**Background**

A biomechanics laboratory studies how people walk under heavy loads on a treadmill. It needs a powered lower-body exoskeleton that carries a pack's weight to the ground beside the wearer's legs. An integrator fits each machine to one laboratory. Two are built a year. This is a premium product: cost matters less than safety and good measurements.

**Goals**

- Carry 68 kg in a pack on the back, standing on either leg with the knee slightly bent, and walk on the level at 1.2 m/s.
- Follow the wearer's own movement, without hand controls, also when he steps aside or turns on the spot.
- Let the free leg step over obstacles: knee bend of 110 degrees, hip 110 degrees forward and 20 back.
- Leave his thighs and shanks free of straps, since the laboratory puts sensors there.

**Constraints**

- Wearers: hip to knee 370 to 415 mm, hips 310 to 360 mm wide, boot soles 90 to 110 mm wide just ahead of the ball.
- Standing width at most 750 mm, to fit between the treadmill's handrails.
- Mass at most 50 kg, without payload and supply.
- The laboratory's tether offers oil at 207 bar and up to 15 L/min, and 24 V at up to 5 A with Ethernet. Either source may be used. The hoses end in ISO 16028 flat-face couplings, 6.3 mm for pressure and 10 mm for return; the cable has a Y-coded M12 plug.
- The operator's stop button comes on its own cable, with a four-pole A-coded M12 plug. The wearer needs a stop within reach too. No single electrical fault may disable the stop.
- After a stop or a loss of supply the loaded legs may sink by at most 5 degrees a second at the knee.
- An overhead fall-arrest line must be able to hold the machine with its load.
- Use is indoors, at room temperature.

# The design

**What one knee has to hold**

The hard moment is standing on one leg. I take a stance with the thigh 9 degrees forward, which puts the knee 380 · sin 9° = 59 mm ahead of the hip. The pack's middle lies 140 mm behind the hip. The payload alone then loads the knee with 68 · 9.81 · 0.199 = 133 N m. With the trunk frame and the swinging leg I estimate up to 190 N m, still to be tested. Walking turns out harder: with the thigh 20 degrees forward it takes 258 N m, which the drive below doesn't give.

The tether's electricity can't do this. 24 V at 5 A is 120 W, while a knee that gives 190 N m at only 100 degrees a second takes 330 W. Batteries would add mass that the legs must carry. So oil drives the joints, and electricity runs valves, sensors and a computer.

A cylinder and lever at the knee is the obvious first layout. Over 121 degrees of travel its arm falls to cos 60.5° = 0.49 of the best value, so it must be twice as strong in the middle as at the ends. A rotary vane on the joint's axis gives the same torque everywhere and needs no linkage. Two vanes would balance the side load, but at a 28 mm hub my vane and abutment take about 135 degrees of the circle. Two of each leave 45 degrees of travel, so it is a single vane.

With a 70 mm bore, a 28 mm hub and 25 mm width it displaces 25 · (35² − 14²) / 2 = 12.9 cm³ a radian. At 207 bar that is 266 N m, and I count on 226 N m after losses. Hip flexion, knee and abduction all use this drive. Abduction needs less: its axes lie only 50 mm from the middle, so trunk and payload give 83 · 9.81 · 0.05 = 41 N m and the swinging leg about 36.

**Side load and pressure in a narrow barrel**

The single vane's price is its side load. At worst the oil presses on 25 · 49 mm, which is 25 kN, or 13 kN on each bearing. Two opposed taper rollers, 25 x 42 x 12, carry it, set by ground shims. The end plates are parted by at most 80 kN over twelve M5 screws, 6.7 kN each, against about 8 kN of preload at 8 N m. When the relief valves take a blow, at 240 bar, it is 15 kN on each bearing and 7.7 kN on each screw. That is too near the preload, so screws, cheeks and thigh must be worked out for 240 bar before release. The barrel is 96 mm across and 59 wide.

The rotor is 42CrMo4 and drives a 7 mm steel cheek on each side through six round lobes. Each cheek passes 113 N m on by two 8 mm dowels, 24 mm apart: 4.7 kN each, or 94 MPa in shear. Its waist carries strain gauges, at about 150 MPa from the drive torque. The stops are inside, where the vane meets the flat ends of its chamber, and a shoulder on the vane throttles the oil over the last 10 degrees.

**Letting the leg turn without touching the wearer**

The true axis of hip rotation runs through the wearer's body, so mine stands behind him, at the pelvis's corner. Turning in by 5 degrees then brings the hip pad's front edge 12 mm toward him. I stop there, allow 35 degrees outward, and put a second swivel under the knee, with 20 degrees each way, to turn the foot in. Both swivels are small vane drives with a 40 mm bore: 2 cm³ a radian, 42 N m before losses.

A 96 mm barrel at the ankle would be heavy at the end that swings. There a 20 mm cylinder pushes on a 42 mm lever. Its 314 mm² gives 6.5 kN, of which I count on 5.8 kN, so 244 N m at mid travel. Standing on the sole's front edge, 190 mm ahead, takes about 108 · 9.81 · 0.19 = 201 N m. With the toes 17 degrees up, 233 N m is left; beyond about 33 degrees it falls short. Push-off in walking adds to the 201, and the cylinder has yet to be checked for it. Ankle roll is free, centred by a rubber pad.

The thigh is a 30 mm spar in a 38 mm tube, set from 365 to 420 mm, with 46 mm of overlap at the longest. At its keyway the spar takes 226 N m at 104 MPa. Side bending adds to that, so its flange has a 10 mm root fillet and only a thin anodised coat, since a hard one starts cracks. Abduction's long cheeks have a second set of holes, which moves each leg out by 26 mm.

**Feeling the wearer, and not the payload**

With no straps on his legs, he is held at feet, waist and shoulders. A six-axis load cell lies under each shoe plate and a third behind the harness plate. The pack stands on a case and shelf above the pelvis, so its weight bypasses the cells. Two slanted jaws push each boot's heel into a cup and leave the toe free.

**Oil, leads and the stop**

At full speed a knee takes 5.4 L/min, a hip 3.9 and an ankle 4.0. In a swinging leg these three together take 13.3 of the supply's 15 L/min. With abduction and both swivels at full speed too it would be 15.5, and a small accumulator is meant for such short peaks. The standing leg and the leakage of twelve servo valves come on top, so the flow over a whole stride is still to be added up. Bought servo valves to ISO 10372 size 01 sit on the joints. A pressure and a return hose run down each leg from valve to valve, bowed where the joints and the thigh's adjustment need length. A CAN cable follows them to three small node boards a leg.

Under the valves of abduction, hip, knee and ankle lie lock blocks. Without supply their checks shut, and an orifice lets the legs sink slowly. Two separate stop loops run through the operator's button, one on the case, the wearer's pendant and a switch on the return line. Each has its relay, and each relay holds open one of two dump valves in series. A single valve that jams open would leave the drives under pressure after a stop; with two, the other still cuts off the supply and vents the hoses. At each start the computer opens each valve alone, then both, and goes on only if pressure reaches the ankles with both open and not before.

**Making two a year**

No mould, die or pattern pays at this number. Housings, links and swivels are milled from 7075, which is light and strong; where seals run they are hard anodised and polished. Beside a screw hole the knee's ring keeps 7.5 mm of wall, which 207 bar loads with 20.7 · 35 / 7.5 = 97 MPa. Its fatigue there isn't worked out yet. End plates, spars and rotors start on the lathe. Soles, frame plates and case are laser cut, and the case is bent. Node covers are printed in PA12. Straps are cut from webbing, then shaped hot over forms. Bearings, valves, cells, O-rings, couplings and buckles are bought.

**Assembly and service**

Everything that touches oil is washed first and the cross drillings are plugged. Each drive is closed with its seals, bearings and shims and tested for leaks alone. Each leg is then built down from the pelvis: hip link and yoke, thigh with its hip and knee drives, shank with ankle and foot. Cheeks are dowelled before the rotor screws are drawn tight. Frame, manifold, boards, hoses and harness follow. A valve comes off by four screws. The cheek dowels have tapped ends, so a joint can be opened again.

**Check against the brief**

- 68 kg on one leg, knee slightly bent: expected, with 190 of 226 N m at the knee; to be tested. Past about 15 degrees of forward thigh on one leg the wearer must help. That is the price of a slim knee, and it is too high: in walking the thigh is 20 degrees or more forward when it takes the load, and he could go down under the pack. The knee drive must be made stronger before release, and nobody should walk in the machine under load until it is.
- 1.2 m/s under the load: missed. With the thigh 20 degrees forward the knee stands 71 mm further ahead than in my stance, under 97 kg of payload, trunk and swinging leg. That takes 190 + 97 · 9.81 · 0.071 = 258 N m, and the model's knee drive gives 226. A 415 mm thigh makes it 269, before the jolt of each step, and the new drive must be sized for that. A larger vane also loads its bearings, screws, cheeks and the thigh more, and all these have to be worked out together with the oil it takes.
- Following the wearer: to be tested, with the stronger knee.
- Free-leg travel: met, knee 121 degrees, hip 121 forward and 25 back.
- Straps on thigh and shank: met, none.
- Hip to knee: met, 365 to 420 mm. The shank has one length; his knee may sit off the machine's, since nothing ties them together.
- Hip width: met, 355 or 407 mm between the pads, and 383 at the wide setting with both legs turned in. With both also swung out by 16 degrees it is just 360, so the widest wearer then touches the foam.
- Soles: met, 80 to 120 mm.
- Width: met, about 640 mm over the knee hoses at the wide setting.
- Mass: about 43 kg, from 15.6 for the trunk and 13.5 a leg; to be weighed.
- Tether: met at both couplings and the plug. The couplings' unlike sizes prevent a swap. The 59 W drawn, 28 of them by the two dump valves, are within its 120 W; whether 15 L/min is enough is to be tested in walking, since a stronger knee takes more oil for the same turn.
- Stop: met for the operator's plug and for the wearer's reach, with the pendant on his shoulder strap; single electrical faults are to be tested one by one, and so is a stop with either dump valve held open.
- Sinking: I expect 3 degrees a second; to be tested.
- Fall arrest: the eye's 160 mm² carries the hanging 1.1 kN at 7 MPa, and the four screws at the rails' feet take 270 N each in straight pull. But the load hangs behind the rails and bends their feet; this and the 3 mm sling must be calculated first, then the shock of a fall is to be tested.
- Indoor use: met, with ordinary seals and finishes. Two a year: met by the processes. Cost: not costed.

One leg swung fully inward can meet the other foot. The controller has to keep them apart. The model doesn't show that limit yet, so the hazard stays open.

design.py (build123d, millimetres) builds the pieces and their assembly, and ends with product, the parts list, where each made piece names the folder of its shop programs. Its other words: bodies: what moves as one, the first standing still; joins: how the copies of a body hold; joints: a tree, each at 0 in the pose drawn; stops: copies that meet at the end of a range; loops: pins that close a linkage; cables: drawn only; order: each copy with the way it comes from, and how far; show: about six seconds of the product at work; bends: pressed aside as the other moves; carries: the load of its use; yearly: how many are made in a year; spec: the ratings, loads, sizes and flows of such a product; drives: what moves each axis; tools: tool points with their payload; balances: it walks, flies, swims or balances; tolerances: datums, sizes and fits that matter, by piece. Part 1 of 5:

FILE: design.py
"""Hydraulic load-carrying leg exoskeleton: seven axes a leg, six of them driven. It faces -y; its left leg is at +x."""
import math
from bisect import bisect
from collections import defaultdict
from itertools import accumulate

from build123d import *


# Skeleton
LEG_X = 225  # each leg's middle plane
HIP_WIDEN = 26  # a second set of holes moves each leg out by this: 355 or 407 mm between the hip pads; drawn narrow
THIGH_L, SHANK_L = 380, 380
ABDUCT_X, ABDUCT_Y = 50, 139  # abduction axes, behind the seat
PIVOT_X, PIVOT_Y = 188, 112  # hip rotation axes
ANKLE_DROP, ROLL_Z = 36, 106  # flexion axis over the roll axis, roll axis over the ground
FOOT_IN = 62  # shoe's middle inboard of the leg

# Stance, and the travel of each axis from a straight leg
HIP_TURN, HIP_BEND, KNEE_BEND, SHANK_TURN = -3, 9, 26, -12
ABDUCT_MAX, SHANK_TURN_MAX, ANKLE_MAX, ROLL_MAX = 16, 20, 45, 20
HIP_IN, HIP_OUT = 5, 35  # the hip turns outward, away from the wearer; the shank turns his foot in
HIP_BACK, HIP_FORWARD, KNEE_MAX = 25, 121, 121
OVERRUN = 1  # from the end of a range to its stop

# Vane actuator of abduction, hip and knee: 12.9 cm3 a radian, 266 N m at 207 bar before losses. One knee alone needs 190 N m under the full load in the stance, but 258 N m in walking, and this gives 226 N m after losses
BARREL_D, PLATE_T, PLATE_ROUND = 96, 17, 6
CHAMBER_D, HUB_D, VANE_W, VANE_T = 70, 28, 25, 18
ABUTMENT = (16, 13)  # width at its root and at the hub
CUSHION_D, CUSHION_ARC, VANE_FILLET, VANE_TIP = 38, 46, 5.2, 3  # a shoulder on each side of the vane shuts the oil's way out over the last 10 degrees
SPLINE_TURN, HIP_VANE, KNEE_VANE, SEAT_VANE = 15, 45, -75, 195  # from the vane to the rotor's splines; from the cheeks to the vane; abduction's vane from its abutment
PORT_SLOT, PORT_END, PORT_PAST = 7, 32.5, 2  # a port's width, its outer end, and its floor beyond the stator's middle
RUN_GAP, SLOT_W = 0.05, 4.3
SEAL_T, SEAL_WALL, SQUEEZE, SEAL_BED = 3.5, 2.5, 0.3, 3.4  # vane seals, squeezed by 11 %, and the depth of their half-round grooves
BOLT_R, BOLT_SEAT = 42, 7.5
BOLT_ANGLES, DOWEL_ANGLES = range(0, 360, 30), (75, 285)
BEARING, CUP_W = (25, 42, 12), 9  # taper rollers 32905: the oil loads each with up to 13 kN
CUP_BORE = 34.6  # at the cup's back face, to ISO 355 2BD; the cage lies just inside it
SEAT_PRESS, RELIEF = 0.02, 0.8  # press of the cups, and room under their cages
SHIM, SHIM_D = 0.8, 27.6  # shims centre the vane and set the preload; they bear on the cone's small face only
CONE_PLAY, GRIND = 0.01, 0.08  # the cones slide on their journals; stock for grinding these
RING_D, RING_FLANGE, RING_LIP, HUB_LEAD = 30, 34, 1.2, (0.8, 1.1)  # ring seal, and the taper that leads the hub into it
RING_LEAD, RING_ROUND = (0.7, 1), 0.2  # 19 degree taper with rounded edges, which leads the ring seal into its O-ring
GLIDE_DEEP, GLIDE_CORD, GLIDE_CAP = 2.45, 1.8, 1  # groove of a glide ring to ISO 7425; its O-ring and cap
GLIDE_LEAD = (1.2, 2)  # 17 degree taper that leads the swivel's hub into its glide ring
CORD, GROOVE_W, GROOVE_DEEP = 1.5, 2.2, 1.2  # O-rings
FACE_RING, SMALL_FACE_RING = 72, 42  # O-ring bores
SPLINE_D, LOBE_R, VALLEY_R, LOBE_ANGLES = 23.8, 3, 5.2, range(0, 360, 60)  # round-lobed spline between rotor and cheek
HEX_AF, LEAD_IN = 21, 0.5
HEX_PLAY, HEX_HELD = 0.04, 0.013  # play across flats or lobes; the finish pass holds each flank of rotor and socket to plus or minus the second
NECK_L, NECK_W, NECK_T, NECK_START, NECK_BLEND = 102, 46, 36, 43, 20
VALVE_AT, NODE_AT, BRACKET_AT, BRACKET_PITCH = 72, 79, 55, 9
GALLERY_D, GALLERY_Y, GALLERY_L = 6, 11.5, 74  # the full bore runs 3 mm into its port
PLUG, SMALL_PLUG = (7, 7.5), (4, 4)  # expander plugs; each stands on a step to its oil way
FLANGE, FLANGE_T, FLANGE_SEAT, FLANGE_PITCH = (49, 39, 5), 14, 10, (38, 28)
CHEEK_T, CHEEK_L, CHEEK_W, CHEEK_GAP = 7, 77, 38, 1
CHEEK_SCREW, CHEEK_PITCH, GAUGE_AT, CHEEK_WAIST = 68.5, 15, 35, 24
CHEEK_DOWEL, DOWEL_AT, DOWEL_PITCH = (8, 20), 57.5, 24  # 226 N m shears each with 4.7 kN, 94 MPa; the screws only clamp
TANG_FROM, TANG_TO = BARREL_D / 2 + 2, CHEEK_L
CAP_D, CAP_T, CAP_STUD = 31, 4.5, 13  # rotor screw
HIP_PAD_D = 56
MAGNET, LONG_MAGNET = (6, 2.5), (6, 5)  # poled across their diameter
SENSOR_D, SENSOR_T, SENSOR_PITCH, SENSOR_GAP, BRACKET_T = 32, 6, 24, 0.8, 3
BARREL_HALF = VANE_W / 2 + PLATE_T
TANG_HALF = BARREL_HALF + CHEEK_GAP
HUB_HALF = TANG_HALF - BEARING[2]
FORK_HALF = TANG_HALF + CHEEK_T
BRACKET_Z = FORK_HALF + CAP_T + SENSOR_GAP

# Servo valve pad to ISO 10372 size 01, and its banjo ports
PORT_R, PORT_D, VALVE_PITCH = 6.1, 3, (23.8, 26.2)  # the screws' pitch along A-B and along P-T
VALVE_W, VALVE_BASE, VALVE_H = 36, 8, 28
VALVE_PIN, VALVE_PIN_AT, LOCK_H = 2, (-7.1, 7.1), 10  # locating pin; lock block under the valves that carry the load
SIDE_PORT, PORT_DOWN, BANJO_H, FERRULE_D, FERRULE_L = 5.3, 7, 10, 9, 20

# Vane swivel of hip and shank rotation: 2 cm3 a radian, 42 N m at 207 bar before losses
SWIVEL_W, SWIVEL_R, SWIVEL_L, COVER_T, SWIVEL_PITCH = 54, 7, 44, 18, 40
SMALL_CHAMBER, SMALL_VANE_W, SMALL_VANE_T, SMALL_ABUTMENT = 40, 20, 16, (18, 16)  # on the same hub and bearings as the large actuator
SWIVEL_PAD, SWIVEL_VALVE = 44, 26
SOCKET_L, STUB_L, STUB_PLAY = 38, 26, 0.02  # the journal runs on into its socket and takes the leg's bending, 226 N m at 147 MPa; the hexagon beyond takes the twist
SOCKET_HEX = (STUB_L + SOCKET_L) / 2  # depth of the hexagon's middle
END_WASHER = (10.5, 28, 4)  # DIN 6340
SWIVEL_DOWEL = (23.5, 11)
REGISTER_D, REGISTER_H, REGISTER_PLAY = 49, 3, 0.02  # the cover's spigot sits in a rim of the body, which takes the lower bearing's side load
REGISTER_HELD = 0.013  # on the step of each, so that rim and sealing face bear together
DIAMOND_PIN, DIAMOND_PLAY, DIAMOND_LAND, DIAMOND_WAIST = (3, 10), 0.02, 0.8, 2.3  # the second pin of each pair takes up 0.035 either way in their distance
STOP_R, STOP_PIN, STOP_TURN, STOP_REACH = 26, (6, 12), 22, 3  # a pin in a groove of the cover ends the turn
HIP_STOP = HIP_IN + OVERRUN - STOP_TURN  # the hip's pin stands so far off the middle of its groove
SENSOR_WEB = CAP_T + SENSOR_GAP
SENSOR_SEAT = SENSOR_WEB + BRACKET_T
SWIVEL_OUT = SWIVEL_L + COVER_T
HIP_SWIVEL_Z, LINK_TOP, LINK_POST = 66, 82, 5
KNEE_SWIVEL_Z = 88

# Thigh and shank
THIGH_RANGE = (365, 420)
SPAR_D, SPAR_BORE, SPAR_L = 30, 18, THIGH_RANGE[0] - 2 * NECK_L - 1
SPAR_ROOT, TUBE_ROOT = (10, 12), (8, 9)  # fillet at the flange, and the screws' counterbores: 120 MPa at most on one leg under the full load
TUBE_D, TUBE_L, CLAMP_D, CLAMP_L, CLAMP_LUG, SLIT = 38, 102, 45, 24, 27, 3
SHIN_D, SHIN_WALL, COLLAR_D, COLLAR_END, SHIN_PIN = 35, 3, 42, 228, 13
COLLAR_RIB, COLLAR_LUG, COLLAR_SCREWS = (20, 33), 27, (204, 220)  # slit clamp behind
COLLAR_PIN, COLLAR_KEY = (8, 45), 207  # a cross pin holds the tube against the ankle cylinder's push
COLLAR_TOP = KNEE_SWIVEL_Z + SWIVEL_OUT
SHIN_TOP = COLLAR_TOP + SOCKET_L

# Ankle: a 20 mm cylinder gives 6.5 kN on a 42 mm lever
RAM_Y, RAM_Z, LEVER = 40, 172, 42
RAM_BORE, RAM_D, RAM_SHOULDER, RAM_CAP, RAM_BOSS, RAM_END = 20, 26, 14, 20, 54, 111
RAM_PAD, RAM_VALVE, RAM_GALLERY, RAM_GAUGE, RAM_RIB = 27, 91, 16, 62, 25
GLAND_SEAT = (22, 16)  # wider than the bore, so that the piston's ring passes the port untouched
GLAND_L, GLAND_SPIGOT, GLAND_T, GLAND_COVER, GLAND_PITCH, GLAND_R = 12.5, 9, 8, 6, (26, 17), 5
PISTON_L, PISTON_NOSE = 17, (16, 5)
ROD_D, ROD_L, ROD_STUD, ROD_FLATS = 12, 116.5, (8, 9), (10, 9)
EYE_L, EYE_W, EYE_R, EYE_PIN_D = 24, 12, 10, 8
ROD_SEAL_ID = ROD_D  # rod diameter
ROD_SEAL_OD = 20  # groove diameter
ROD_SEAL_H = 5  # height of the seal
WIPER = (18, 3.5)
YOKE_W, YOKE_BARREL, YOKE_FLAT = 22, 36, 12
CLIP_GROOVE, CLIP_T, CLIP_SLOT, EYE_PIN_HEAD = 7.6, 0.8, 0.9, (12, 2)  # circlip DIN 471 8 x 0.8
EAR_R, EAR_T, CROTCH, FORK_TOP, SPIGOT_L, PIN_D = 16, 9, 33, 55, 28, 12
BUSH = (12, 14, 9, 20)  # bore, outside, length, flange
PAD = (20, 22, 10)  # roll pad
EAR_HALF, LUG_HALF = YOKE_W / 2 + 1 + EAR_T, YOKE_BARREL / 2 + 1 + EAR_T
ROLL_STOP = YOKE_FLAT * math.cos(math.radians(ROLL_MAX)) + YOKE_W / 2 * math.sin(math.radians(ROLL_MAX))
PAD_FLOOR = YOKE_FLAT + PAD[2] - 1

# Foot
TREAD_T, SOLE_T, SHOE_T, UPRIGHT_T = 4, 8, 8, 14
TOE, HEEL, CELL_Y, SOLE_OUT = -190, 72, -60, 26  # the forefoot reaches past the roll axis, and ends short of the shoe's toe
CELL_D, CELL_T, CELL_R = 80, 12, 30  # six-axis cell
UPRIGHT_SCREWS = (22, -25, -72)
SHOE_HALF, SHOE_TOE, SHOE_HEEL, BALL_Y = 50, -200, 80, -128
HEEL_Y, HEEL_PITCH, HEEL_POST_T, HEEL_CUP = 72, 18, 12, (49, 55, 14)  # the cup's radius, half angle and width
JAW_W, JAW_T, JAW_H, JAW_LIP, JAW_TONGUE = 24, 7, 22, 6, (36, 6)
TAPER_Y, TAPER, JAW_Y = -135, 20, -163  # the jaws bear where the shoe narrows, and stay behind the sole's front edge
JAW_OPEN, JAW_NUT, JAW_SCREW = 5, 12, 40  # the jaws open by 0 to 20 mm, for soles 80 to 120 wide at that place

# Pelvis and back; heights are over the hip axis
PELVIS_PAD, PELVIS_TOP, PELVIS_SCREWS = 62, 126, (-56, -20, 20, 56)
BASE_T, BASE_HALF, BASE_REAR = 8, 168, 268
BASE_TOP = PELVIS_TOP + BASE_T
EDGE_BREAK = 0.3  # on the cut edges of frame, harness plate and case, which the hand meets
RAIL_X, RAIL_Y, RAIL, RAIL_WALL, RAIL_L = 170, 45, (40, 20), 2, 470
RAIL_SLOT, SLOT_X, SLOT_PITCH, SLOT_ROWS = (10, 16), 8, 21, 20
PLUG_L, PLUG_PITCH, PLUG_SCREWS = 36, 20, (24,)
BACK_T, BACK_ROWS, LOW_BAR, TOP_BAR, SPINE_W = 8, (1, 3, 16, 17), (168, 256), (500, 552), 40
FLUTE, FLUTE_DEEP, FLUTE_X, FLUTE_ROWS = (100, 5), 1, 94, (200, 245)  # along the low cross bar's front
BACK_Y = RAIL_Y + RAIL[1] / 2
SLING_Y, SLING_HOLE = BACK_Y + BACK_T / 2, 12  # the fall arrest passes the pack's lid
TORSO_CELL_Z, TIE_X = 216, 128  # the cell lies just over the belt, which takes most of the wearer's push
HARNESS_T, HARNESS_SPINE, BELT_Y, BELT_Z, BELT_W = 10, 50, 75, 102, 100
JOG_T, JOG_R, JOG_W, JOG_Z, JOG_TOP, JOG_GAP = 5, 7.5, 84, 162, 226, 6  # belt bracket, and its room to the frame
JOG_SCREWS = [(-34, 186), (34, 186), (-34, 216), (34, 216)]
HARNESS_Y = BACK_Y - CELL_T
HARNESS_FRONT = HARNESS_Y - HARNESS_T
YOKE_SCREWS, BELT_SCREWS = [(-85, 530), (85, 530), (-55, 430), (55, 430)], [(-28, 80), (28, 80), (-28, 124), (28, 124)]
CASE_T, CASE_FRONT, CASE_TOP, CASE_SKIRT, CASE_LIP = 2, 88, 352, 42, 20
CASE_SCREWS, LID_SCREWS, REAR_SCREWS = (196, 245), (120, 240), (-120, 120)
STOP_AT, RESET_AT, TORSO_LEAD, PENDANT_LEAD, ANCHOR_AT = (200, 290), (200, 235), (-70, 330), (-100, 330), (60, 240)
MANIFOLD, MANIFOLD_Y, MANIFOLD_PITCH = (100, 72, 70), 225, (86, 56)
P_LINE, T_LINE, FEED_LINE, STEM_X = (-22, 38), (-2, 22), (20, 54), (-24, -8, 8, 24)  # each gallery's y and z
FILTER_NOSE, DUMP_NOSE = [(10, 27)], [(12, 27), (10, 43)]  # a cartridge's lands part its ports: diameter and depth
SECOND_DUMP = (0, -8)  # x and y of the second dump valve, whose nose vents into the return gallery
COMPUTER_AT, COMPUTER_PITCH, IMU_AT, IMU_PITCH = (-112, 175), (74, 80), (0, 166), 30
POWER_AT, POWER_BOARD, POWER_PITCH, STANDOFF = (116, 128), (96, 72), (88, 64), 8
COMPUTER, IMU, STEM_L, PROBE_L, DUMP_H, SOCKET_TAIL, STOP_TAIL = (96, 96, 56), (40, 24, 22), 24, 24, 58, 12, 47  # bought units
SOCKET_AT, TETHER_EYE, LOOM_AT, CABLE_GLAND_H, RESET_TAIL, PENDANT = (100, 248), (-80, 248), (48, 168), 22, 30, (36, 26, 18)
STOP_SOCKET_AT, CATCH_AT, CATCH_CAN, CATCH_STEM, RELIEF_L, SWITCH = (134, 244), (-128, 238), (52, 80), (36, 50), 26, (20, 34)
TIE_W, TIE_T, TIE_LOOP, SPAR_TIE, THIGH_TIE, SHANK_TIES = 3.6, 1.2, 5.5, 150, 234, (256, 310)  # cable ties
CLIP_EYE, SWIVEL_CLIP, LINK_CLIP = 8, (15, 6), (102, 62)  # cable clips
NODE_BOARD, NODE_HOLES, NODE_H, NODE_PAD, BOARD_T = (32, 40), [(6, 16), (-6, -16)], 10.5, 1, 1.6
NODE_SEAT = 0.85 * NODE_PAD
NODE_SOCKETS, BUS_SOCKET = {"valve": -14.3, "angle 1": -5.9, "angle 2": 3.7, "bridge": 13.3}, 3  # latching JST GH: 2 ways for a valve, 4 for an angle sensor, 5 for the bus; Molex Pico-Clasp for a bridge
POWER_SOCKETS = {"tether": (24, 28), "computer": (-4, 28), "left bus": (-29, 29), "right bus": (-31, -30), "cell": (-16, -30),
                 "stop": (-2, -29), "pendant": (10, -29), "reset": (23, -29), "dump": (35, -29), "operator": (-39, -15), "return": (-26, -15)}

# A run is a strip's straights and (angle, inside radius) bends; rows are (x, y0, y1, z0, z1, fullness, seam).
CLOTH, WEBBING, PADDING, LUMBAR_FOAM = 1.2, 2, 10, 15
STRAP_W, STRAP_X, STRAP_Z, STRAP_SPLAY = 60, 100, 548, 7
SHOULDER_STRAP = [22, (130, 40), 90, (38, 250), 90]
BAR_D, BUCKLE_L, LADDER_PITCH = 4, 30, 14  # a buckle's bar, from there to its joint, and between a ladder lock's bars
FOLD = (-180, BAR_D / 2)
BELT_FLAT, BELT_R = 90, 138
BELT = [45, (90, BELT_R), BELT_FLAT, (90, BELT_R), 45]
SEAT_HALF, SEAT_LOW, SEAM = 114, -40, 11
WAIST_R, WAIST_W, WEB_W = 70, 38, 25
PACK_ROWS = [(0, -168, 168, -68, 68, 5, 0), (70, -184, 184, -76, 76, 5, 0), (130, -188, 188, -76, 76, 5, 0), (200, -188, 188, -76, 76, 5, 0), (264, -182, 182, -70, 70, 5, 0)]
LID_ROWS = [(-228, -66, 60, -66, 54, (2.6, 3), 0), (-145, -72, 68, -74, 66, (2.6, 3.5), 0), (-85, -77, 76, -80, 80, (2.8, 4), 0), (-30, -72, 80, -80, 82, (2.8, 4), 0), (25, -71, 82, -80, 92, (3, 4), 0),
            (85, -77, 82, -80, 89, (3, 4), 0), (145, -71, 77, -76, 93, (3, 3.5), 0), (228, -66, 68, -68, 88, 3, 0)]
LID_Y, LIFTER_X, TAIL_L, TAIL_ANGLE = 52, 85, 150, 38
POUCH_ROWS = [(0, -40, 40, -48, 48, 4, 0), (70, -44, 44, -58, 58, 4, 0), (170, -42, 42, -54, 54, 4, 0), (260, -44, 44, -58, 58, 4, 0), (330, -40, 40, -50, 50, 4, 0)]
POUCH_Z, POUCH_SCREWS, POUCH_STRAPS, POUCH_R = 288, (50, 280), (70, 260), 26
LUMBAR_ROWS = [(-62, -42, 42, -18, 18, 3, 0), (0, -48, 48, -24, 24, 3, 0), (62, -42, 42, -18, 18, 3, 0)]

PITCH = {2.5: 0.45, 3: 0.5, 4: 0.7, 5: 0.8, 6: 1, 8: 1.25, 10: 1.5}
CLEAR = {2.5: 2.9, 3: 3.4, 4: 4.5, 5: 5.5, 6: 6.6, 8: 9}
POINT = math.tan(math.radians(20)) / 2  # a 140 degree drill's point, per mm of diameter
ON = (Align.CENTER, Align.CENTER, Align.MIN)
UNDER = (Align.CENTER, Align.CENTER, Align.MAX)
X, Y, Z = Vector(1, 0, 0), Vector(0, 1, 0), Vector(0, 0, 1)
BOTH = (1, -1)


# ---------------------------------------------------------------- features

def outline(corners):
    """A polygon; a corner with a third number is rounded to that radius."""
    with BuildSketch() as shape:
        Polygon(*[c[:2] for c in corners], align=None)
        for c in corners:
            if len(c) > 2:
                fillet(shape.vertices().sort_by_distance((c[0], c[1], 0))[0], c[2])
    return shape.sketch


def symmetric(half):
    return outline(half + [(-c[0], *c[1:]) for c in half[::-1] if c[0]])


def half_section(steps):
    """A turned piece's section from (diameter, z) corners."""
    return outline([(c[0] / 2, *c[1:]) for c in steps])


def hexagon(across, corner, turn=0):
    with BuildSketch() as shape:
        RegularPolygon(across / 2, 6, major_radius=False, rotation=turn)
        fillet(shape.vertices(), corner)
    return shape.sketch


def spline(play=0):
    """Round lobes that run into round valleys; the play comes off all round."""
    half, pitch_r = LOBE_ANGLES.step / 2, SPLINE_D / 2 - LOBE_R
    along, across = polar(pitch_r, half)
    flank = math.degrees(math.asin(across / (LOBE_R + VALLEY_R)))
    root = along + polar(LOBE_R + VALLEY_R, flank)[0] - VALLEY_R - play / 2
    ends = [Vector(pitch_r, 0) + Vector(polar(LOBE_R - play / 2, k * (half + flank))) for k in BOTH]
    with BuildSketch() as shape:
        with BuildLine():
            for a in LOBE_ANGLES:
                ThreePointArc(ends[1].rotate(Axis.Z, a), polar((SPLINE_D - play) / 2, a), ends[0].rotate(Axis.Z, a))
                ThreePointArc(ends[0].rotate(Axis.Z, a), polar(root, a + half), ends[1].rotate(Axis.Z, a + 2 * half))
        make_face()
    return shape.sketch


def spot(at, out):
    """A place on a face, with z pointing out of the metal."""
    return Plane(origin=at, z_dir=out).location


def grid(pitch, z=0):
    return [Pos(i * pitch[0] / 2, j * pitch[1] / 2, z) for i in BOTH for j in BOTH]


def ring(radius, angles, z=0):
    return [Rot(0, 0, a) * Pos(radius, 0, z) for a in angles]


def lift(places, z):
    return [p * Pos(0, 0, z) for p in places]


def under(places):
    return [p * Rot(180, 0, 0) for p in places]


def hole(places, d, depth, thread=None, ream=None, seat=None, sink=None):
    """Drilled holes. thread: (diameter, depth); ream: (diameter, depth); seat: a counterbore's (diameter, depth); sink: a countersink's diameter."""
    tool = Solid.make_cylinder(d / 2, depth + 0.5, Plane((0, 0, -depth))).fuse(Solid.make_cone(0, d / 2, d * POINT, Plane((0, 0, -depth - d * POINT))))
    for wide, deep in filter(None, (thread, ream, seat)):
        tool = tool.fuse(Solid.make_cylinder(wide / 2, deep + 0.5, Plane((0, 0, -deep))))
    if sink:
        tool = tool.fuse(Solid.make_cone(0, sink / 2 + 1, sink / 2 + 1, Plane((0, 0, -sink / 2))))
    with Locations(*places):
        add(tool.clean(), mode=Mode.SUBTRACT)


def tapped(places, d, depth, pitch=None):
    pitch = pitch or PITCH[d]
    hole(places, d - pitch, depth + 2.5 * pitch, thread=(d, depth))


def tapped_through(places, d, thickness, pitch=None):
    pitch = pitch or PITCH[d]
    hole(places, d - pitch, thickness + 3.8 * pitch, thread=(d, thickness + 2.2 * pitch))


def reamed(places, d, depth):
    hole(places, d - 0.2, depth + 1, ream=(d, depth))


def countersunk(places, d, thickness):
    hole(places, CLEAR[d], thickness + 0.5, sink=2.24 * d)


def port_places(pad, down=PORT_DOWN, along=False):
    """A valve pad's pressure and return ports, on the two flanks of its boss."""
    if along:
        return [pad * spot((0, k * VALVE_W / 2, -down), k * Y) for k in BOTH]
    return [pad * spot((k * VALVE_W / 2, k * SIDE_PORT, -down), k * X) for k in BOTH]


def valve_pad(pad, down=PORT_DOWN, along=False):
    """ISO 10372 size 01: four M4, the locating pin's hole, P at +y and T at -y, each with a drilling to an M6 port. A and B, on x, belong to the piece."""
    tapped([pad * p for p in grid(VALVE_PITCH)], 4, 9)
    hole([pad * Pos(*VALVE_PIN_AT)], VALVE_PIN + 0.5, VALVE_PIN + 0.5)
    hole([pad * Pos(0, k * PORT_R) for k in BOTH], PORT_D, down)
    tapped(port_places(pad, down, along), 6, 7)
    hole(port_places(pad, down, along), PORT_D + 0.5, VALVE_W / 2 - (PORT_R - 0.5) * along)


def oil_way(places, depth, plug=PLUG):
    """A drilling that an expander plug closes."""
    hole(places, plug[0] - 1, depth)
    hole(places, *plug)


def seal_groove(reach):
    with BuildSketch() as shape:
        with Locations((reach / 2, 0)):
            SlotOverall(reach, SLOT_W)
    return shape.sketch


def polar(radius, angle):
    return radius * math.cos(math.radians(angle)), radius * math.sin(math.radians(angle))


def sector(radius, low, high):
    with BuildSketch() as shape:
        Polygon((0, 0), *[polar(2 * radius, a) for a in (low, (low + high) / 2, high)], align=None)
        Circle(radius, mode=Mode.INTERSECT)
    return shape.sketch


def on_circle(shape, radius):
    return [v for v in shape.vertices() if abs(math.hypot(v.X, v.Y) - radius) < 0.01]


def abutment_outline(root, widths):
    return outline([(HUB_D / 2 - 3, -widths[1] / 2), (root, -widths[0] / 2), (root, widths[0] / 2), (HUB_D / 2 - 3, widths[1] / 2)])


def swivel_chamber():
    """With the abutment toward +x, and the seal's slot in it."""
    with BuildSketch() as shape:
        Circle(SMALL_CHAMBER / 2)
        add(abutment_outline(SMALL_CHAMBER / 2, SMALL_ABUTMENT), mode=Mode.SUBTRACT)
        fillet([v for v in shape.vertices() if v.X > HUB_D / 2], 2.6)
        Circle(HUB_D / 2 + RUN_GAP)
        add(seal_groove(SMALL_CHAMBER / 2 + 0.2))
    return shape.sketch


def chamber(low, high):
    """What the vane sweeps between these angles: the two flat ends are the joint's stops. The oil comes round the hub from the abutment, at +x."""
    passage = CUSHION_D / 2 + RUN_GAP
    with BuildSketch() as shape:
        add(sector(CHAMBER_D, low, high))
        with Locations(Rot(0, 0, low), Rot(0, 0, high)):
            Rectangle(CHAMBER_D, VANE_T, align=(Align.MIN, Align.CENTER))
        Circle(CHAMBER_D / 2, mode=Mode.INTERSECT)
        Circle(passage)
        for radius, corner in ((passage, VANE_FILLET + 0.3), (CHAMBER_D / 2, 2.6)):
            fillet([v for v in on_circle(shape, radius) if sum(e.geom_type == GeomType.LINE and v.distance_to(e) < 0.01 for e in shape.edges())], corner)
        add(abutment_outline(passage + 1, ABUTMENT), mode=Mode.SUBTRACT)
        fillet([v for v in on_circle(shape, passage) if v.X > 0 and abs(v.Y) < ABUTMENT[0] / 2], 2.6)
        Circle(HUB_D / 2 + RUN_GAP)
        add(seal_groove(HUB_D / 2 + SEAL_BED))
    return shape.sketch


def port_slot():
    with BuildSketch() as shape:
        with Locations((PORT_END / 2, GALLERY_Y)):
            SlotOverall(PORT_END, PORT_SLOT)
    return shape.sketch


def stator_chamber(at, low, high):
    """The chamber of a large actuator. The seal's groove runs round the abutment and leaves its core whole; each face has one port."""
    extrude(at * chamber(low - OVERRUN, high + OVERRUN), NECK_T, both=True, mode=Mode.SUBTRACT)
    for flip in (Location(), Rot(180, 0, 0)):
        extrude(at * flip * Pos(0, 0, VANE_W / 2) * seal_groove(CHAMBER_D / 2 + 0.2), SEAL_WALL, both=True, mode=Mode.SUBTRACT)
        extrude(at * flip * Pos(0, 0, VANE_W / 2) * port_slot(), VANE_W / 2 + PORT_PAST, both=True, mode=Mode.SUBTRACT)


def swivel_vane():
    with BuildSketch() as vane:
        Circle(HUB_D / 2)
        Rectangle(SMALL_CHAMBER, SMALL_VANE_T, align=(Align.MIN, Align.CENTER))
        fillet([v for v in vane.vertices() if 0 < v.X < HUB_D / 2 and abs(v.Y) > 1], VANE_FILLET)
    return vane.sketch


def cushioned_vane():
    """Near a stop, a shoulder runs into the passage round the hub, and the oil before the vane must leave by the running gap."""
    tip = CHAMBER_D / 2 - RUN_GAP
    with BuildSketch() as vane:
        Rectangle(CHAMBER_D, VANE_T, align=(Align.MIN, Align.CENTER))
        Circle(tip, mode=Mode.INTERSECT)
        fillet([v for v in on_circle(vane, tip) if abs(v.Y) > 1], VANE_TIP)
        add(sector(CUSHION_D / 2, -CUSHION_ARC, CUSHION_ARC))
        Circle(HUB_D / 2)
        fillet([v for v in on_circle(vane, CUSHION_D / 2) if abs(abs(v.Y) - VANE_T / 2) < 0.01] + [v for v in on_circle(vane, HUB_D / 2) if abs(v.Y) > 1], VANE_FILLET)
    return vane.sketch


def swept_room(bore, vane):
    """What is milled from a rotor's collar to leave the vane, toward +x."""
    with BuildSketch() as shape:
        Circle(bore / 2 + 1)
        add(vane, mode=Mode.SUBTRACT)
    return shape.sketch


def strip_ends(run, t):
    """Where each stretch of a strip begins, and where the last ends. It starts along +x, on z = 0, and bends up."""
    places = [Location()]
    for step in run:
        places.append(places[-1] * (Pos(0, 0, t + step[1]) * Rot(0, -step[0], 0) * Pos(0, 0, -t - step[1]) if isinstance(step, tuple) and step[0] > 0 else
                                    Pos(0, 0, -step[1]) * Rot(0, -step[0], 0) * Pos(0, 0, step[1]) if isinstance(step, tuple) else Pos(step, 0, 0)))
    return places


def strip(run, width, t):
    """A strip of even width, bent along its run."""
    ends = strip_ends(run, t)
    with BuildPart() as part:
        with BuildSketch(Plane.XZ):
            with BuildLine():
                flat = lambda place, z: ((place * Pos(0, 0, z)).position.X, (place * Pos(0, 0, z)).position.Z)
                for step, a, b in zip(run, ends, ends[1:]):
                    for z in (0, t):
                        if isinstance(step, tuple):
                            ThreePointArc(flat(a, z), flat(a * strip_ends([(step[0] / 2, step[1])], t)[1], z), flat(b, z))
                        else:
                            Line(flat(a, z), flat(b, z))
                for end in (ends[0], ends[-1]):
                    Line(flat(end, 0), flat(end, t))
            make_face()
        extrude(amount=width / 2, both=True)
    return part.part


def lining(run):
    """The run of the padding inside a strip."""
    return [(s[0], s[1] - PADDING) if isinstance(s, tuple) else s for s in run]


def section(x, y0, y1, z0, z1, n, mid, slope, side):
    """The outline across X at x: y0 to y1 wide at height mid, z0 to z1 high. n: 2 an ellipse, 3 full, 6 nearly square; (above, below) if they differ. Both halves lean in from mid by slope, the draft."""
    y, half, edges = (y0 + y1) / 2, (y1 - y0) / 2, []
    for high, power in zip((z1 - mid, z0 - mid), n if isinstance(n, tuple) else (n, n)):
        if abs(high) < 1e-6:
            edges.append(Edge.make_line((x, y1, mid), (x, y0, mid)))
            continue
        lean = min(slope * abs(high), 0.6 * half)
        turns = [k * math.pi / 400 for k in range(401)]
        rise = [abs(math.sin(t)) ** (2 / power) if 0 < k < 400 else 0 for k, t in enumerate(turns)]
        fine = [Vector(x, y + (half - lean * r) * math.copysign(abs(math.cos(t)) ** (2 / power), math.cos(t)), mid + high * r) for t, r in zip(turns, rise)]
        run = [0, *accumulate((b - a).length for a, b in zip(fine, fine[1:]))]
        spots = [(bisect(run, s := run[-1] * k / 12) - 1, s) for k in range(1, 12)]
        points = [fine[0], *(fine[i] + (fine[i + 1] - fine[i]) * ((s - run[i]) / (run[i + 1] - run[i])) for i, s in spots), fine[-1]]
        ways = [Vector(0, -lean, way * high).normalized() * (run[-1] / 12) for way in (1, -1)]
        edges.append(Edge.make_spline(points, ways, parameters=list(range(13)), scale=False))
    return Wire([edges[side < 0], Edge.make_line((x, y0, mid), (x, y1, mid))] if side else edges)


def rounded(s, depth, how):
    """Rows that close the end s over depth: a "dome", a barrel about "y" or "z" (which narrows at its tip, for draft), or "flat" with an edge of that radius."""
    x, y0, y1, z0, z1, n, mid = s
    y, out = (y0 + y1) / 2, []
    for f in (0.12, 0.2, 0.3, 0.4, 0.5, 0.6, 0.7, 0.8, 0.87, 0.93, 0.97, 0.99, 1):
        fy, fz = {"dome": (f, f), "y": (1, f), "z": (f, 1 - (1 - f) ** 4 * 1.3), "flat": (1, 1)}[how]
        edge = abs(depth) * (1 - f) * (how == "flat")
        out.append((x + depth * (1 - math.sqrt(1 - f * f)), y + (y0 - y) * fy + edge, y + (y1 - y) * fy - edge, mid + (z0 - mid) * fz + edge, mid + (z1 - mid) * fz - edge, n, mid))
    return out


def even(rows):
    """Rows at even steps, on curves that pass through the given ones and never overshoot them: a loft through uneven sections bulges."""
    flat = [(*r[:5], *(r[5] if isinstance(r[5], tuple) else (r[5], r[5])), r[6]) for r in rows]
    steps = [math.hypot(b[0] - a[0], max(abs(v - u) for u, v in zip(a[1:5], b[1:5]))) for a, b in zip(flat, flat[1:])]
    rates = [[(v - u) / h for u, v in zip(a, b)] for a, b, h in zip(flat, flat[1:], steps)]
    slopes = [rates[0], *([2 * p * q / (p + q) if p * q > 0 else 0 for p, q in zip(a, b)] for a, b in zip(rates, rates[1:])), rates[-1]]
    out, count = [], min(max(round(sum(steps) / 8), 20), 60)
    for i in range(count):
        s, k = i * sum(steps) / (count - 1), 0
        while k < len(steps) - 1 and s > steps[k]:
            s, k = s - steps[k], k + 1
        t, h = s / steps[k], steps[k]
        r = [(1 + 2 * t) * (1 - t) ** 2 * a + t * (1 - t) ** 2 * h * p + t * t * (3 - 2 * t) * b + t * t * (t - 1) * h * q for a, b, p, q in zip(flat[k], flat[k + 1], slopes[k], slopes[k + 1])]
        out.append((*r[:5], (r[5], r[6]), r[7]))
    return out


def laid(rows, wall, start, end, past):
    rows = [(*r[:5], r[5] if len(r) > 5 else 2.5, r[6] if len(r) > 6 else (r[3] + r[4]) / 2) for r in rows]
    if wall:
        slope = lambda k, i: (rows[min(k + 1, len(rows) - 1)][i] - rows[max(k - 1, 0)][i]) / (rows[min(k + 1, len(rows) - 1)][0] - rows[max(k - 1, 0)][0])
        rows = [(r[0], *(r[i] + wall * math.hypot(1, slope(k, i)) * (1 if i % 2 else -1) for i in range(1, 5)), *r[5:]) for k, r in enumerate(rows)]
    for way, how in ((1, start), (-1, end)):
        first, rest = (rows[0], rows[1:]) if way > 0 else (rows[-1], rows[-2::-1])
        first = (first[0] + way * (wall if how else -past * bool(wall)), *first[1:])
        rows = ((rounded(first, way * max(how[0] - wall, 1), how[1]) if how else [first]) + rest)[::way]
    return even(rows)


def body(rows, wall=0.0, start=None, end=None, side=0, past=1.0, draft=1.5, at=Plane.XY):
    """A smooth solid along X through rows (x, y0, y1, z0, z1, n, mid); n and mid may be left off; mid = z0 (a flat bottom) is for solid bodies with square or dome ends only.
    start, end: (depth, "dome", "y", "z" or "flat") closes that end inside the first or last x, round or with an edge radius, and the next row lies further in than depth; None cuts it square and leaves it open.
    With wall: the room inside, which runs past an open end. side: 1 or -1 gives only what lies above or below mid; a room then reaches 1 past it, so that a half shell is the one less the other. at: where X, Y and Z lie."""
    rows = [(*r[:6], r[6] - side * bool(wall)) for r in laid(rows, wall, start, end, past)]
    near = [(rows[max(k - 1, 0)], rows[min(k + 1, len(rows) - 1)]) for k in range(len(rows))]
    steep = [min(math.hypot(1, max(abs(b[1] - a[1]), abs(b[2] - a[2])) / (b[0] - a[0])), 4) for a, b in near]
    return Solid.make_loft([at * section(*r, math.tan(math.radians(draft)) * s, side) for r, s in zip(rows, steep)])


# ---------------------------------------------------------------- vane actuator

NECK_PAD = Plane(origin=(VALVE_AT, NECK_W / 2, 0), x_dir=Z, z_dir=Y).location
NECK_NODE = Plane(origin=(NODE_AT, -NECK_W / 2, 0), x_dir=Z, z_dir=-Y).location
NECK_END = Plane(origin=(NECK_L, 0, 0), x_dir=Y, z_dir=X).location
NECK_GALLERIES = [Pos(k * GALLERY_Y, k * PORT_R) for k in BOTH]
BRACKET_HOLES = [Pos(BRACKET_AT, k * BRACKET_PITCH / 2) for k in BOTH]
SENSOR_HOLES = [Pos(0, k * SENSOR_PITCH / 2) for k in BOTH]
CHEEK_HOLES = [Pos(CHEEK_SCREW, k * CHEEK_PITCH / 2) for k in BOTH]
CHEEK_DOWELS = [Pos(DOWEL_AT, k * DOWEL_PITCH / 2) for k in BOTH]


def stator_holes(at):
    hole([at * p for p in ring(BOLT_R, BOLT_ANGLES, VANE_W / 2)], CLEAR[5], VANE_W + 0.5)
    reamed([at * p for p in ring(BOLT_R, DOWEL_ANGLES, VANE_W / 2)], 4, VANE_W + 0.5)


def tang_holes(at):
    """For the two cheeks of the joint at this place, whose arms point along its x."""
    faces = [at * flip * Pos(0, 0, TANG_HALF) for flip in (Location(), Rot(180, 0, 0))]
    tapped([face * p for face in faces for p in CHEEK_HOLES], 6, 10.5)
    reamed([face * p for face in faces for p in CHEEK_DOWELS], CHEEK_DOWEL[0], CHEEK_DOWEL[1] - CHEEK_T + 0.5)


def housing(low, high):
    """Stator ring of hip or knee, with the neck that carries valve, node and thigh."""
    with BuildPart() as part:
        with BuildSketch() as side:
            Circle(BARREL_D / 2)
            Rectangle(NECK_L, NECK_W, align=(Align.MIN, Align.CENTER))
            fillet([v for v in side.vertices() if abs(v.Y) > 1 and 0 < v.X < BARREL_D / 2], NECK_BLEND)
        extrude(amount=NECK_T / 2, both=True)
        chamfer([e for e in part.edges() if abs(abs(e.center().Z) - NECK_T / 2) < 0.01 and e.center().X < NECK_L - 1], 1.5)
        for k in BOTH:
            with BuildSketch(Plane.XY.offset(k * VANE_W / 2)):
                Circle(BARREL_D / 2 + 0.3)
                with Locations((NECK_START, 0)):
                    Rectangle(2 * BARREL_D, 2 * BARREL_D, align=(Align.MAX, Align.CENTER))
            extrude(amount=k * NECK_T, mode=Mode.SUBTRACT)
        stator_chamber(Location(), low, high)
        stator_holes(Location())
        tapped([flip * p * Pos(0, 0, NECK_T / 2) for flip in (Location(), Rot(180, 0, 0)) for p in BRACKET_HOLES], 3, 8.5)
        oil_way([NECK_END * p for p in NECK_GALLERIES], GALLERY_L)  # to both sides of the abutment
        for k in BOTH:
            hole([NECK_PAD * Pos(k * PORT_R, 0)], PORT_D, NECK_W / 2 - k * GALLERY_Y)
        valve_pad(NECK_PAD, NECK_W / 2)
        tapped([NECK_END * p for p in grid(FLANGE_PITCH)], 5, 11)
        tapped([NECK_NODE * Pos(*p) for p in NODE_HOLES], 2.5, 4.2)
    return part.part


HIP_ARM, KNEE_ARM = 90, 180  # from the neck to the cheeks, on a straight leg


def make_joint_housing():
    return housing(HIP_ARM + HIP_VANE - HIP_BACK, HIP_ARM + HIP_VANE + HIP_FORWARD)


def make_knee_housing():
    return housing(KNEE_ARM + KNEE_VANE, KNEE_ARM + KNEE_VANE + KNEE_MAX)


def stator_at(side):
    """An abduction chamber in the pelvis: abutment and valve below, sensor behind."""
    return Plane(origin=(side * ABDUCT_X, 0, 0), x_dir=-Z, z_dir=Y).location


PELVIS_VALVE = Plane(origin=(PELVIS_PAD, 0, 0), x_dir=Y, z_dir=X).location


def make_pelvis():
    """Both abduction stators in one block, with the column that carries the back frame."""
    inner, outer = ABDUCT_X - VALVE_W / 2, ABDUCT_X + VALVE_W / 2
    with BuildPart() as part:
        with BuildSketch(Plane.XZ) as front:
            add(symmetric([(inner, -30), (inner, -PELVIS_PAD), (outer, -PELVIS_PAD), (outer, 0), (60, 0), (60, 90, 30), (68, 110, 20), (68, PELVIS_TOP)]))
            with Locations((ABDUCT_X, 0), (-ABDUCT_X, 0)):
                Circle(BARREL_D / 2)
            fillet([v for v in front.vertices() if -PELVIS_PAD + 1 < v.Y < 50 and abs(v.Y) > 20], 5.2)
            with Locations((0, 78)):
                RectangleRounded(64, 44, 14, mode=Mode.SUBTRACT)
        extrude(amount=NECK_T / 2, both=True)
        for k in BOTH:
            with BuildSketch(Plane.XZ.offset(k * VANE_W / 2)):
                Rectangle(4 * BARREL_D, BARREL_D + 1)
            extrude(amount=k * NECK_T, mode=Mode.SUBTRACT)
        for side in BOTH:
            stator_chamber(stator_at(side), SEAT_VANE - ABDUCT_MAX, SEAT_VANE + ABDUCT_MAX)
        for side in BOTH:
            at = stator_at(side)
            stator_holes(at)
            tapped([at * Rot(0, 0, 180) * p * Pos(0, 0, NECK_T / 2) for p in BRACKET_HOLES], 3, 8.5)
            hole([at * PELVIS_VALVE * Pos(k * PORT_R, 0) * Rot(0, -k * 10, 0) for k in BOTH], PORT_D, 34)
            valve_pad(at * PELVIS_VALVE, along=True)
        tapped([Pos(x, 0, PELVIS_TOP) for x in PELVIS_SCREWS], 8, 16)
    return part.part


RING_H, RING_ROOM, HUB_BORE = RING_LIP + GROOVE_W, RING_D + 2 * GROOVE_DEEP, HUB_D + 2 * RUN_GAP


def seal_seat():
    """Corners from the chamber outward: the ring seal's flange, its O-ring, and the metal land that backs both."""
    return [(RING_FLANGE, 0), (RING_FLANGE, RING_LIP), (RING_ROOM + 0.6, RING_LIP), (RING_ROOM, RING_LIP + 0.3), (RING_ROOM, RING_H), (HUB_BORE, RING_H)]


def cup_seat(face):
    """Corners from the hub's bore to a face: the relief under the cone, and the cup's seat with its lead-in."""
    bore, seat = BEARING[1] - SEAT_PRESS, face - BEARING[2]
    return [(HUB_BORE, seat - RELIEF), (37, seat - RELIEF), (37, seat), (bore, seat), (bore, face - LEAD_IN), (bore + 2 * LEAD_IN, face)]


def end_plate_section():
    *steps, (bore, _), (mouth, _) = cup_seat(PLATE_T + CHEEK_GAP)
    return half_section([*seal_seat(), *steps, (bore, PLATE_T - LEAD_IN), (mouth, PLATE_T), (BARREL_D, PLATE_T, PLATE_ROUND), (BARREL_D, 0)][::-1])


def face_groove(bore):
    with BuildSketch() as shape:
        Circle((bore + CORD + GROOVE_W) / 2)
        Circle((bore + CORD - GROOVE_W) / 2, mode=Mode.SUBTRACT)
    return shape.sketch


def end_plate(threaded):
    with BuildPart() as part:
        revolve(Plane.XZ * end_plate_section(), Axis.Z)
        extrude(face_groove(FACE_RING), GROOVE_DEEP, dir=Z, mode=Mode.SUBTRACT)
        reamed(under(ring(BOLT_R, DOWEL_ANGLES)), 4, 6)
        if threaded:
            tapped_through(under(ring(BOLT_R, BOLT_ANGLES)), 5, PLATE_T)
        else:
            hole(ring(BOLT_R, BOLT_ANGLES, PLATE_T), CLEAR[5], PLATE_T + 0.5, seat=(9.5, PLATE_T - BOLT_SEAT))
    return part.part


def make_outer_end_plate():
    return end_plate(False)


def make_inner_end_plate():
    return end_plate(True)


def ring_seal_section():
    return half_section([(HUB_D, 0), (RING_FLANGE + 0.06, 0), (RING_FLANGE + 0.06, RING_LIP), (RING_D, RING_LIP),
                         (RING_D, RING_H - RING_LEAD[1], RING_ROUND), (RING_D - RING_LEAD[0], RING_H, RING_ROUND), (HUB_D, RING_H)])


def make_ring_seal():  # the hub turns in this sleeve, which a standing O-ring and the oil press on to it; its edge to the chamber stays sharp, and the hub has the lead-in for its bore
    with BuildPart() as part:
        revolve(Plane.XZ * ring_seal_section(), Axis.Z)
    return part.part


ROTOR_END = FORK_HALF - 0.5


def shoulder(journal, z, way, lead=HUB_LEAD):
    """Corners from the hub, over its taper and the shoulder at z, to the journal, which is ground right up to it."""
    return [(HUB_D, z - way * lead[1]), (HUB_D - lead[0], z), (journal, z)]


def shim_section():
    bore, corner = BEARING[0] + 0.02, 0.2
    return half_section([(bore + 2 * corner, 0), (SHIM_D, 0), (SHIM_D, SHIM), (bore, SHIM), (bore, corner)])


def make_joint_shim():  # centred on the journal, with its chamfer to the shoulder, and ground to suit its bearings
    with BuildPart() as part:
        revolve(Plane.XZ * shim_section(), Axis.Z)
    return part.part


def rotor_section(stock=0):
    vane, journal, neck = VANE_W / 2 - RUN_GAP, BEARING[0] - CONE_PLAY + 2 * stock, BEARING[0] - 1
    half = [(CHAMBER_D - 2 * RUN_GAP, vane), (HUB_D, vane), *shoulder(journal, HUB_HALF - SHIM, 1), (journal, TANG_HALF - 0.7), (neck, TANG_HALF - 0.2), (neck, ROTOR_END), (0, ROTOR_END)]
    return half_section(half + [(d, -z) for d, z in half[::-1]])


def drive_end(profile, start, length):
    with BuildSketch(Plane.XY.offset(start)) as waste:
        Circle(HEX_AF)
        add(profile, mode=Mode.SUBTRACT)
    extrude(waste.sketch, length, dir=Z, mode=Mode.SUBTRACT)


def seal_slot(radius, z):
    with Locations((radius, 0, z)):
        Box(CHAMBER_D, SLOT_W, VANE_W + 2, align=(Align.MIN, Align.CENTER, Align.CENTER), mode=Mode.SUBTRACT)


VANE_ROOT, VANE_CORE = HUB_D / 2 + 0.01, CHAMBER_D / 2 - SEAL_WALL  # the groove's floor runs out flush with the hub, so that the seal closes the corner

def make_rotor():
    """The vane is cut from the solid; the seal's groove runs round it and leaves its core whole."""
    with BuildPart() as part:
        revolve(Plane.XZ * rotor_section(), Axis.Z)
        extrude(swept_room(CHAMBER_D, cushioned_vane()), VANE_W / 2 - RUN_GAP, both=True, mode=Mode.SUBTRACT)
        seal_slot(VANE_CORE, 0)
        with BuildSketch(Plane.YZ.offset(VANE_ROOT)):
            with Locations(*[(0, k * (VANE_W / 2 - RUN_GAP)) for k in BOTH]):
                SlotOverall(2 * SEAL_BED, SLOT_W, rotation=90)
            Rectangle(VANE_T, VANE_W - 2 * RUN_GAP, mode=Mode.INTERSECT)
        extrude(amount=CHAMBER_D, mode=Mode.SUBTRACT)
        for k in BOTH:
            drive_end(Rot(0, 0, SPLINE_TURN) * spline(HEX_PLAY), k * (TANG_HALF - 0.2), k * 10)
        tapped([spot((0, 0, k * ROTOR_END), k * Z) for k in BOTH], 10, CAP_STUD + 2)
    return part.part


SEAL_H, SMALL_SEAL_H = [(bore - HUB_D) / 2 + 2 * SQUEEZE for bore in (CHAMBER_D, SMALL_CHAMBER)]


def make_vane_seal():  # the same horseshoe lies round vane and abutment, with its legs toward -y
    with BuildPart() as part:
        with BuildSketch():
            Rectangle(VANE_W + 2 * SQUEEZE, SEAL_H)
            with Locations((0, -SEAL_WALL - SQUEEZE)):
                RectangleRounded(VANE_W - 2 * SEAL_WALL, SEAL_H, 1.2, mode=Mode.SUBTRACT)
        extrude(amount=SEAL_T)
    return part.part


def cheek(settings):
    """Takes the rotor's torque to the next link by two dowels; its waist carries the strain gauges."""
    long, flare, faces = CHEEK_L + settings[-1], TANG_FROM + 4, [Pos(x, 0, CHEEK_T) for x in settings]
    with BuildPart() as part:
        with BuildSketch() as side:
            add(outline([(0, -20), (GAUGE_AT, -CHEEK_WAIST / 2, 30), (flare, -CHEEK_W / 2, 16), (long, -CHEEK_W / 2, 8), (long, CHEEK_W / 2, 8), (flare, CHEEK_W / 2, 16), (GAUGE_AT, CHEEK_WAIST / 2, 30), (0, 20)]))
            Circle(21)
            fillet([v for v in side.vertices() if 0 < v.X < 15], 20)
            add(spline(), mode=Mode.SUBTRACT)
        extrude(amount=CHEEK_T)
        chamfer(part.faces().sort_by(Axis.Z)[-1].outer_wire().edges(), 1)
        chamfer(part.faces().sort_by(Axis.Z)[0].edges(), LEAD_IN)
        with BuildSketch(Plane.XY.offset(CHEEK_T)):
            with Locations((GAUGE_AT, 0)):
                RectangleRounded(22, 16, 4)
        extrude(amount=-2, mode=Mode.SUBTRACT)
        countersunk([face * p for face in faces for p in CHEEK_HOLES], 6, CHEEK_T)
        reamed([face * p for face in faces for p in CHEEK_DOWELS], CHEEK_DOWEL[0], CHEEK_T + 0.5)
    return part.part


def make_cheek():
    return cheek([0])


def make_long_cheek():  # of abduction: the hip link is dowelled to either set of holes, to suit the wearer's hips
    return cheek([0, HIP_WIDEN])


def make_hip_pad():  # round the inner rotor screw, on the cheek, which doesn't swing with the thigh
    with BuildPart() as part:
        with BuildSketch():
            Circle(HIP_PAD_D / 2)
            Circle(CAP_D / 2 + 0.5, mode=Mode.SUBTRACT)
        extrude(amount=PADDING)
    return part.part


def rotor_screw_section():
    return half_section([(0, -CAP_STUD), (8, -CAP_STUD), (10, 1 - CAP_STUD), (10, -3), (7.8, -3), (7.8, 0), (CAP_D, 0), (CAP_D, CAP_T - 1), (CAP_D - 2, CAP_T), (0, CAP_T)])


def make_rotor_screw():
    """Clamps a cheek or bearing on the rotor's end, by pin spanner, and carries the sensor's magnet."""
    with BuildPart() as part:
        revolve(Plane.XZ * rotor_screw_section(), Axis.Z)
        with Locations((0, 0, CAP_T)):
            Cylinder(MAGNET[0] / 2 + 0.05, MAGNET[1], align=UNDER, mode=Mode.SUBTRACT)
        hole(ring(9.5, (0, 180), CAP_T), 3, CAP_T + 0.2)
    return part.part


def make_sensor_bracket():
    foot = BRACKET_Z - NECK_T / 2
    with BuildPart() as part:
        with BuildSketch() as top:
            add(outline([(0, -7), (BRACKET_AT - 14, -7, 12), (BRACKET_AT - 6, -9, 12), (BRACKET_AT + 5, -9, 3), (BRACKET_AT + 5, 9, 3), (BRACKET_AT - 6, 9, 12), (BRACKET_AT - 14, 7, 12), (0, 7)]))
            Circle(SENSOR_D / 2)
            fillet([v for v in top.vertices() if 0 < v.X < SENSOR_D / 2], 8)
            Circle(5, mode=Mode.SUBTRACT)
        extrude(amount=BRACKET_T)
        extrude(top.sketch, -foot)
        with Locations((BRACKET_AT - 5, 0)):
            Box(BARREL_D, BARREL_D, foot, align=(Align.MAX, Align.CENTER, Align.MAX), mode=Mode.SUBTRACT)
        hole([p * Pos(0, 0, BRACKET_T) for p in BRACKET_HOLES], CLEAR[3], foot + BRACKET_T + 0.5)
        tapped_through([p * Pos(0, 0, BRACKET_T) for p in SENSOR_HOLES], 2.5, BRACKET_T)
    return part.part


# ---------------------------------------------------------------- swivel

SWIVEL_VALVE_AT = Plane(origin=(0, -SWIVEL_PAD, -SWIVEL_VALVE), x_dir=X, z_dir=-Y).location
SWIVEL_NODE = Plane(origin=(0, SWIVEL_W / 2, -SWIVEL_L / 2), x_dir=-X, z_dir=Y).location
SWIVEL_DOWELS = [Pos(k * SWIVEL_DOWEL[0], SWIVEL_DOWEL[1]) for k in BOTH]
SWIVEL_CLIPS = {k: Plane(origin=(k * SWIVEL_CLIP[0], SWIVEL_W / 2, -SWIVEL_CLIP[1]), x_dir=-Z, z_dir=Y).location for k in BOTH}
SWIVEL_ROOF = SMALL_VANE_W - SWIVEL_L
SWIVEL_GROOVE, SWIVEL_GROOVE_D = SWIVEL_ROOF + 3, HUB_D + 2 * GLIDE_DEEP  # to ISO 7425-2, in the body, so that the ring passes no edge


def make_swivel_body():
    with BuildPart() as part:
        with BuildSketch():
            RectangleRounded(SWIVEL_W, SWIVEL_W, SWIVEL_R)
        extrude(amount=-SWIVEL_L - REGISTER_H)
        with Locations((0, 0, -SWIVEL_L)):
            Cylinder(REGISTER_D / 2, REGISTER_H, align=UNDER, mode=Mode.SUBTRACT)
        with BuildSketch(Plane.XY.offset(-SWIVEL_L)):
            RectangleRounded(SWIVEL_W, SWIVEL_W, SWIVEL_R)
            Rectangle(VALVE_W, SWIVEL_PAD, align=(Align.CENTER, Align.MAX))
            offset(amount=5.2, kind=Kind.INTERSECTION)  # out and back, to blend the boss into the round corners
            offset(amount=-5.2)
        extrude(amount=VALVE_W)
        revolve(Plane.XZ * half_section([(0, -SWIVEL_L), (HUB_BORE, -SWIVEL_L), *cup_seat(0), (0, 0)]), Axis.Z, mode=Mode.SUBTRACT)
        extrude(Pos(0, 0, -SWIVEL_L) * Rot(0, 0, -90) * swivel_chamber(), SMALL_VANE_W, dir=Z, mode=Mode.SUBTRACT)
        with Locations((0, 0, SWIVEL_GROOVE)):
            Cylinder(SWIVEL_GROOVE_D / 2, GROOVE_W, mode=Mode.SUBTRACT)
        hole(grid((SWIVEL_PITCH, SWIVEL_PITCH)), CLEAR[5], SWIVEL_L + REGISTER_H + 0.5)
        reamed(SWIVEL_DOWELS, 3, 5.5)
        hole([SWIVEL_VALVE_AT * Pos(k * PORT_R, 0) * Rot(0, -k * 11, 0) for k in BOTH], PORT_D, 31)
        valve_pad(SWIVEL_VALVE_AT)
        tapped([SWIVEL_NODE * Pos(*p) for p in NODE_HOLES], 2.5, 4.2)
    return part.part


def make_swivel_cover():
    with BuildPart() as part:
        with BuildSketch(Plane.XY.offset(-REGISTER_H)):
            RectangleRounded(SWIVEL_W, SWIVEL_W, SWIVEL_R)
        extrude(amount=REGISTER_H - COVER_T)
        Cylinder((REGISTER_D - REGISTER_PLAY) / 2, REGISTER_H, align=UNDER)
        chamfer(part.faces().sort_by(Axis.Z)[0].edges(), 1.5)
        chamfer(part.faces().sort_by(Axis.Z)[-1].edges(), LEAD_IN)
        revolve(Rot(180, 0, 0) * (Plane.XZ * half_section([(0, 0), *seal_seat(), *cup_seat(COVER_T), (0, COVER_T)])), Axis.Z, mode=Mode.SUBTRACT)
        extrude(face_groove(SMALL_FACE_RING), GROOVE_DEEP, dir=-Z, mode=Mode.SUBTRACT)
        with BuildSketch(Plane.XY.offset(-COVER_T)):
            SlotArc(Edge.make_circle(STOP_R, start_angle=90 - STOP_TURN, end_angle=90 + STOP_TURN), STOP_PIN[0] + 0.4)
        extrude(amount=STOP_REACH + 0.5, mode=Mode.SUBTRACT)
        hole(under(grid((SWIVEL_PITCH, SWIVEL_PITCH), -COVER_T)), CLEAR[5], COVER_T - REGISTER_H + 0.5, seat=(9.5, 5.5))
        tapped(list(SWIVEL_CLIPS.values()), 3, 4.8)
    return part.part


SWIVEL_END = -SWIVEL_OUT - SOCKET_L + 0.5


def swivel_rotor_section(stock=0):
    journal, neck, width = BEARING[0] - CONE_PLAY + 2 * stock, BEARING[0] - 1, BEARING[2] + SHIM
    top, low, tip, stub = SWIVEL_ROOF - RUN_GAP, RUN_GAP - SWIVEL_L, SMALL_CHAMBER - 2 * RUN_GAP, -SWIVEL_OUT - STUB_L
    return half_section([(0, -0.2), (neck, -0.2), (journal, -0.7), *shoulder(journal, -width, 1, GLIDE_LEAD)[::-1], (HUB_D, top), (tip, top), (tip, low), (HUB_D, low),
                         *shoulder(journal, width - SWIVEL_OUT, -1), (journal, stub + 1), (neck, stub + 0.5), (neck, SWIVEL_END), (0, SWIVEL_END)])


def make_swivel_rotor():
    middle = SMALL_VANE_W / 2 - SWIVEL_L
    with BuildPart() as part:
        revolve(Plane.XZ * swivel_rotor_section(), Axis.Z)
        extrude(Pos(0, 0, middle) * swept_room(SMALL_CHAMBER, swivel_vane()), SMALL_VANE_W / 2 - RUN_GAP, both=True, mode=Mode.SUBTRACT)
        seal_slot(VANE_ROOT, middle)
        drive_end(hexagon(HEX_AF - HEX_PLAY, 4.7), 0.5 - SWIVEL_OUT - STUB_L, -SOCKET_L)
        tapped([spot((0, 0, -0.2), Z), spot((0, 0, SWIVEL_END), -Z)], 10, CAP_STUD + 2)
    return part.part


def make_swivel_seal():
    with BuildPart() as part:
        Box(SMALL_VANE_W + 2 * SQUEEZE, SMALL_SEAL_H, SEAL_T, align=ON)
    return part.part


def swivel_socket(at, stop=0):
    """In the piece that hangs on a swivel's rotor: the boss for the cone, bore, hexagon and the stop pin's hole. at is the middle of the cover's underside."""
    bore = BEARING[0] + STUB_PLAY
    with Locations(at):
        Cylinder(CAP_D / 2, 1, align=UNDER)
    revolve(at * (Plane.XZ * half_section([(0, 0), (0, -STUB_L), (bore, -STUB_L), (bore, -LEAD_IN), (bore + 2 * LEAD_IN, 0)])), Axis(at.position, Z), mode=Mode.SUBTRACT)
    extrude(at * hexagon(HEX_AF, 4.2, 90), SOCKET_L, dir=-Z, mode=Mode.SUBTRACT)
    reamed([at * Rot(0, 0, stop) * Pos(0, STOP_R, -1)], STOP_PIN[0], STOP_PIN[1] - STOP_REACH - 1)


def swivel_mount(at):
    """Over a swivel that hangs at this place: room for the rotor screw, a web that the sensor stands on in its well, and the holes for both."""
    with Locations(at):
        Cylinder(SENSOR_D / 2 + 0.5, SENSOR_WEB, align=ON, mode=Mode.SUBTRACT)
    with Locations(at * Pos(0, 0, SENSOR_SEAT)):
        Cylinder(SENSOR_D / 2 + 0.5, SWIVEL_L, align=ON, mode=Mode.SUBTRACT)
    hole(under([at * Pos(0, 0, SENSOR_WEB)]), 10, BRACKET_T + 0.5)
    tapped(under([at * p for p in grid((SWIVEL_PITCH, SWIVEL_PITCH))]), 5, 11)
    reamed(under([at * p for p in SWIVEL_DOWELS]), 3, 5.5)
    tapped_through(under([at * Rot(0, 0, 90) * p * Pos(0, 0, SENSOR_WEB) for p in SENSOR_HOLES]), 2.5, BRACKET_T)


# ---------------------------------------------------------------- hip

LINK_X, LINK_Y = PIVOT_X - ABDUCT_X, PIVOT_Y - ABDUCT_Y
YOKE_PIVOT = (PIVOT_X - LEG_X, PIVOT_Y)
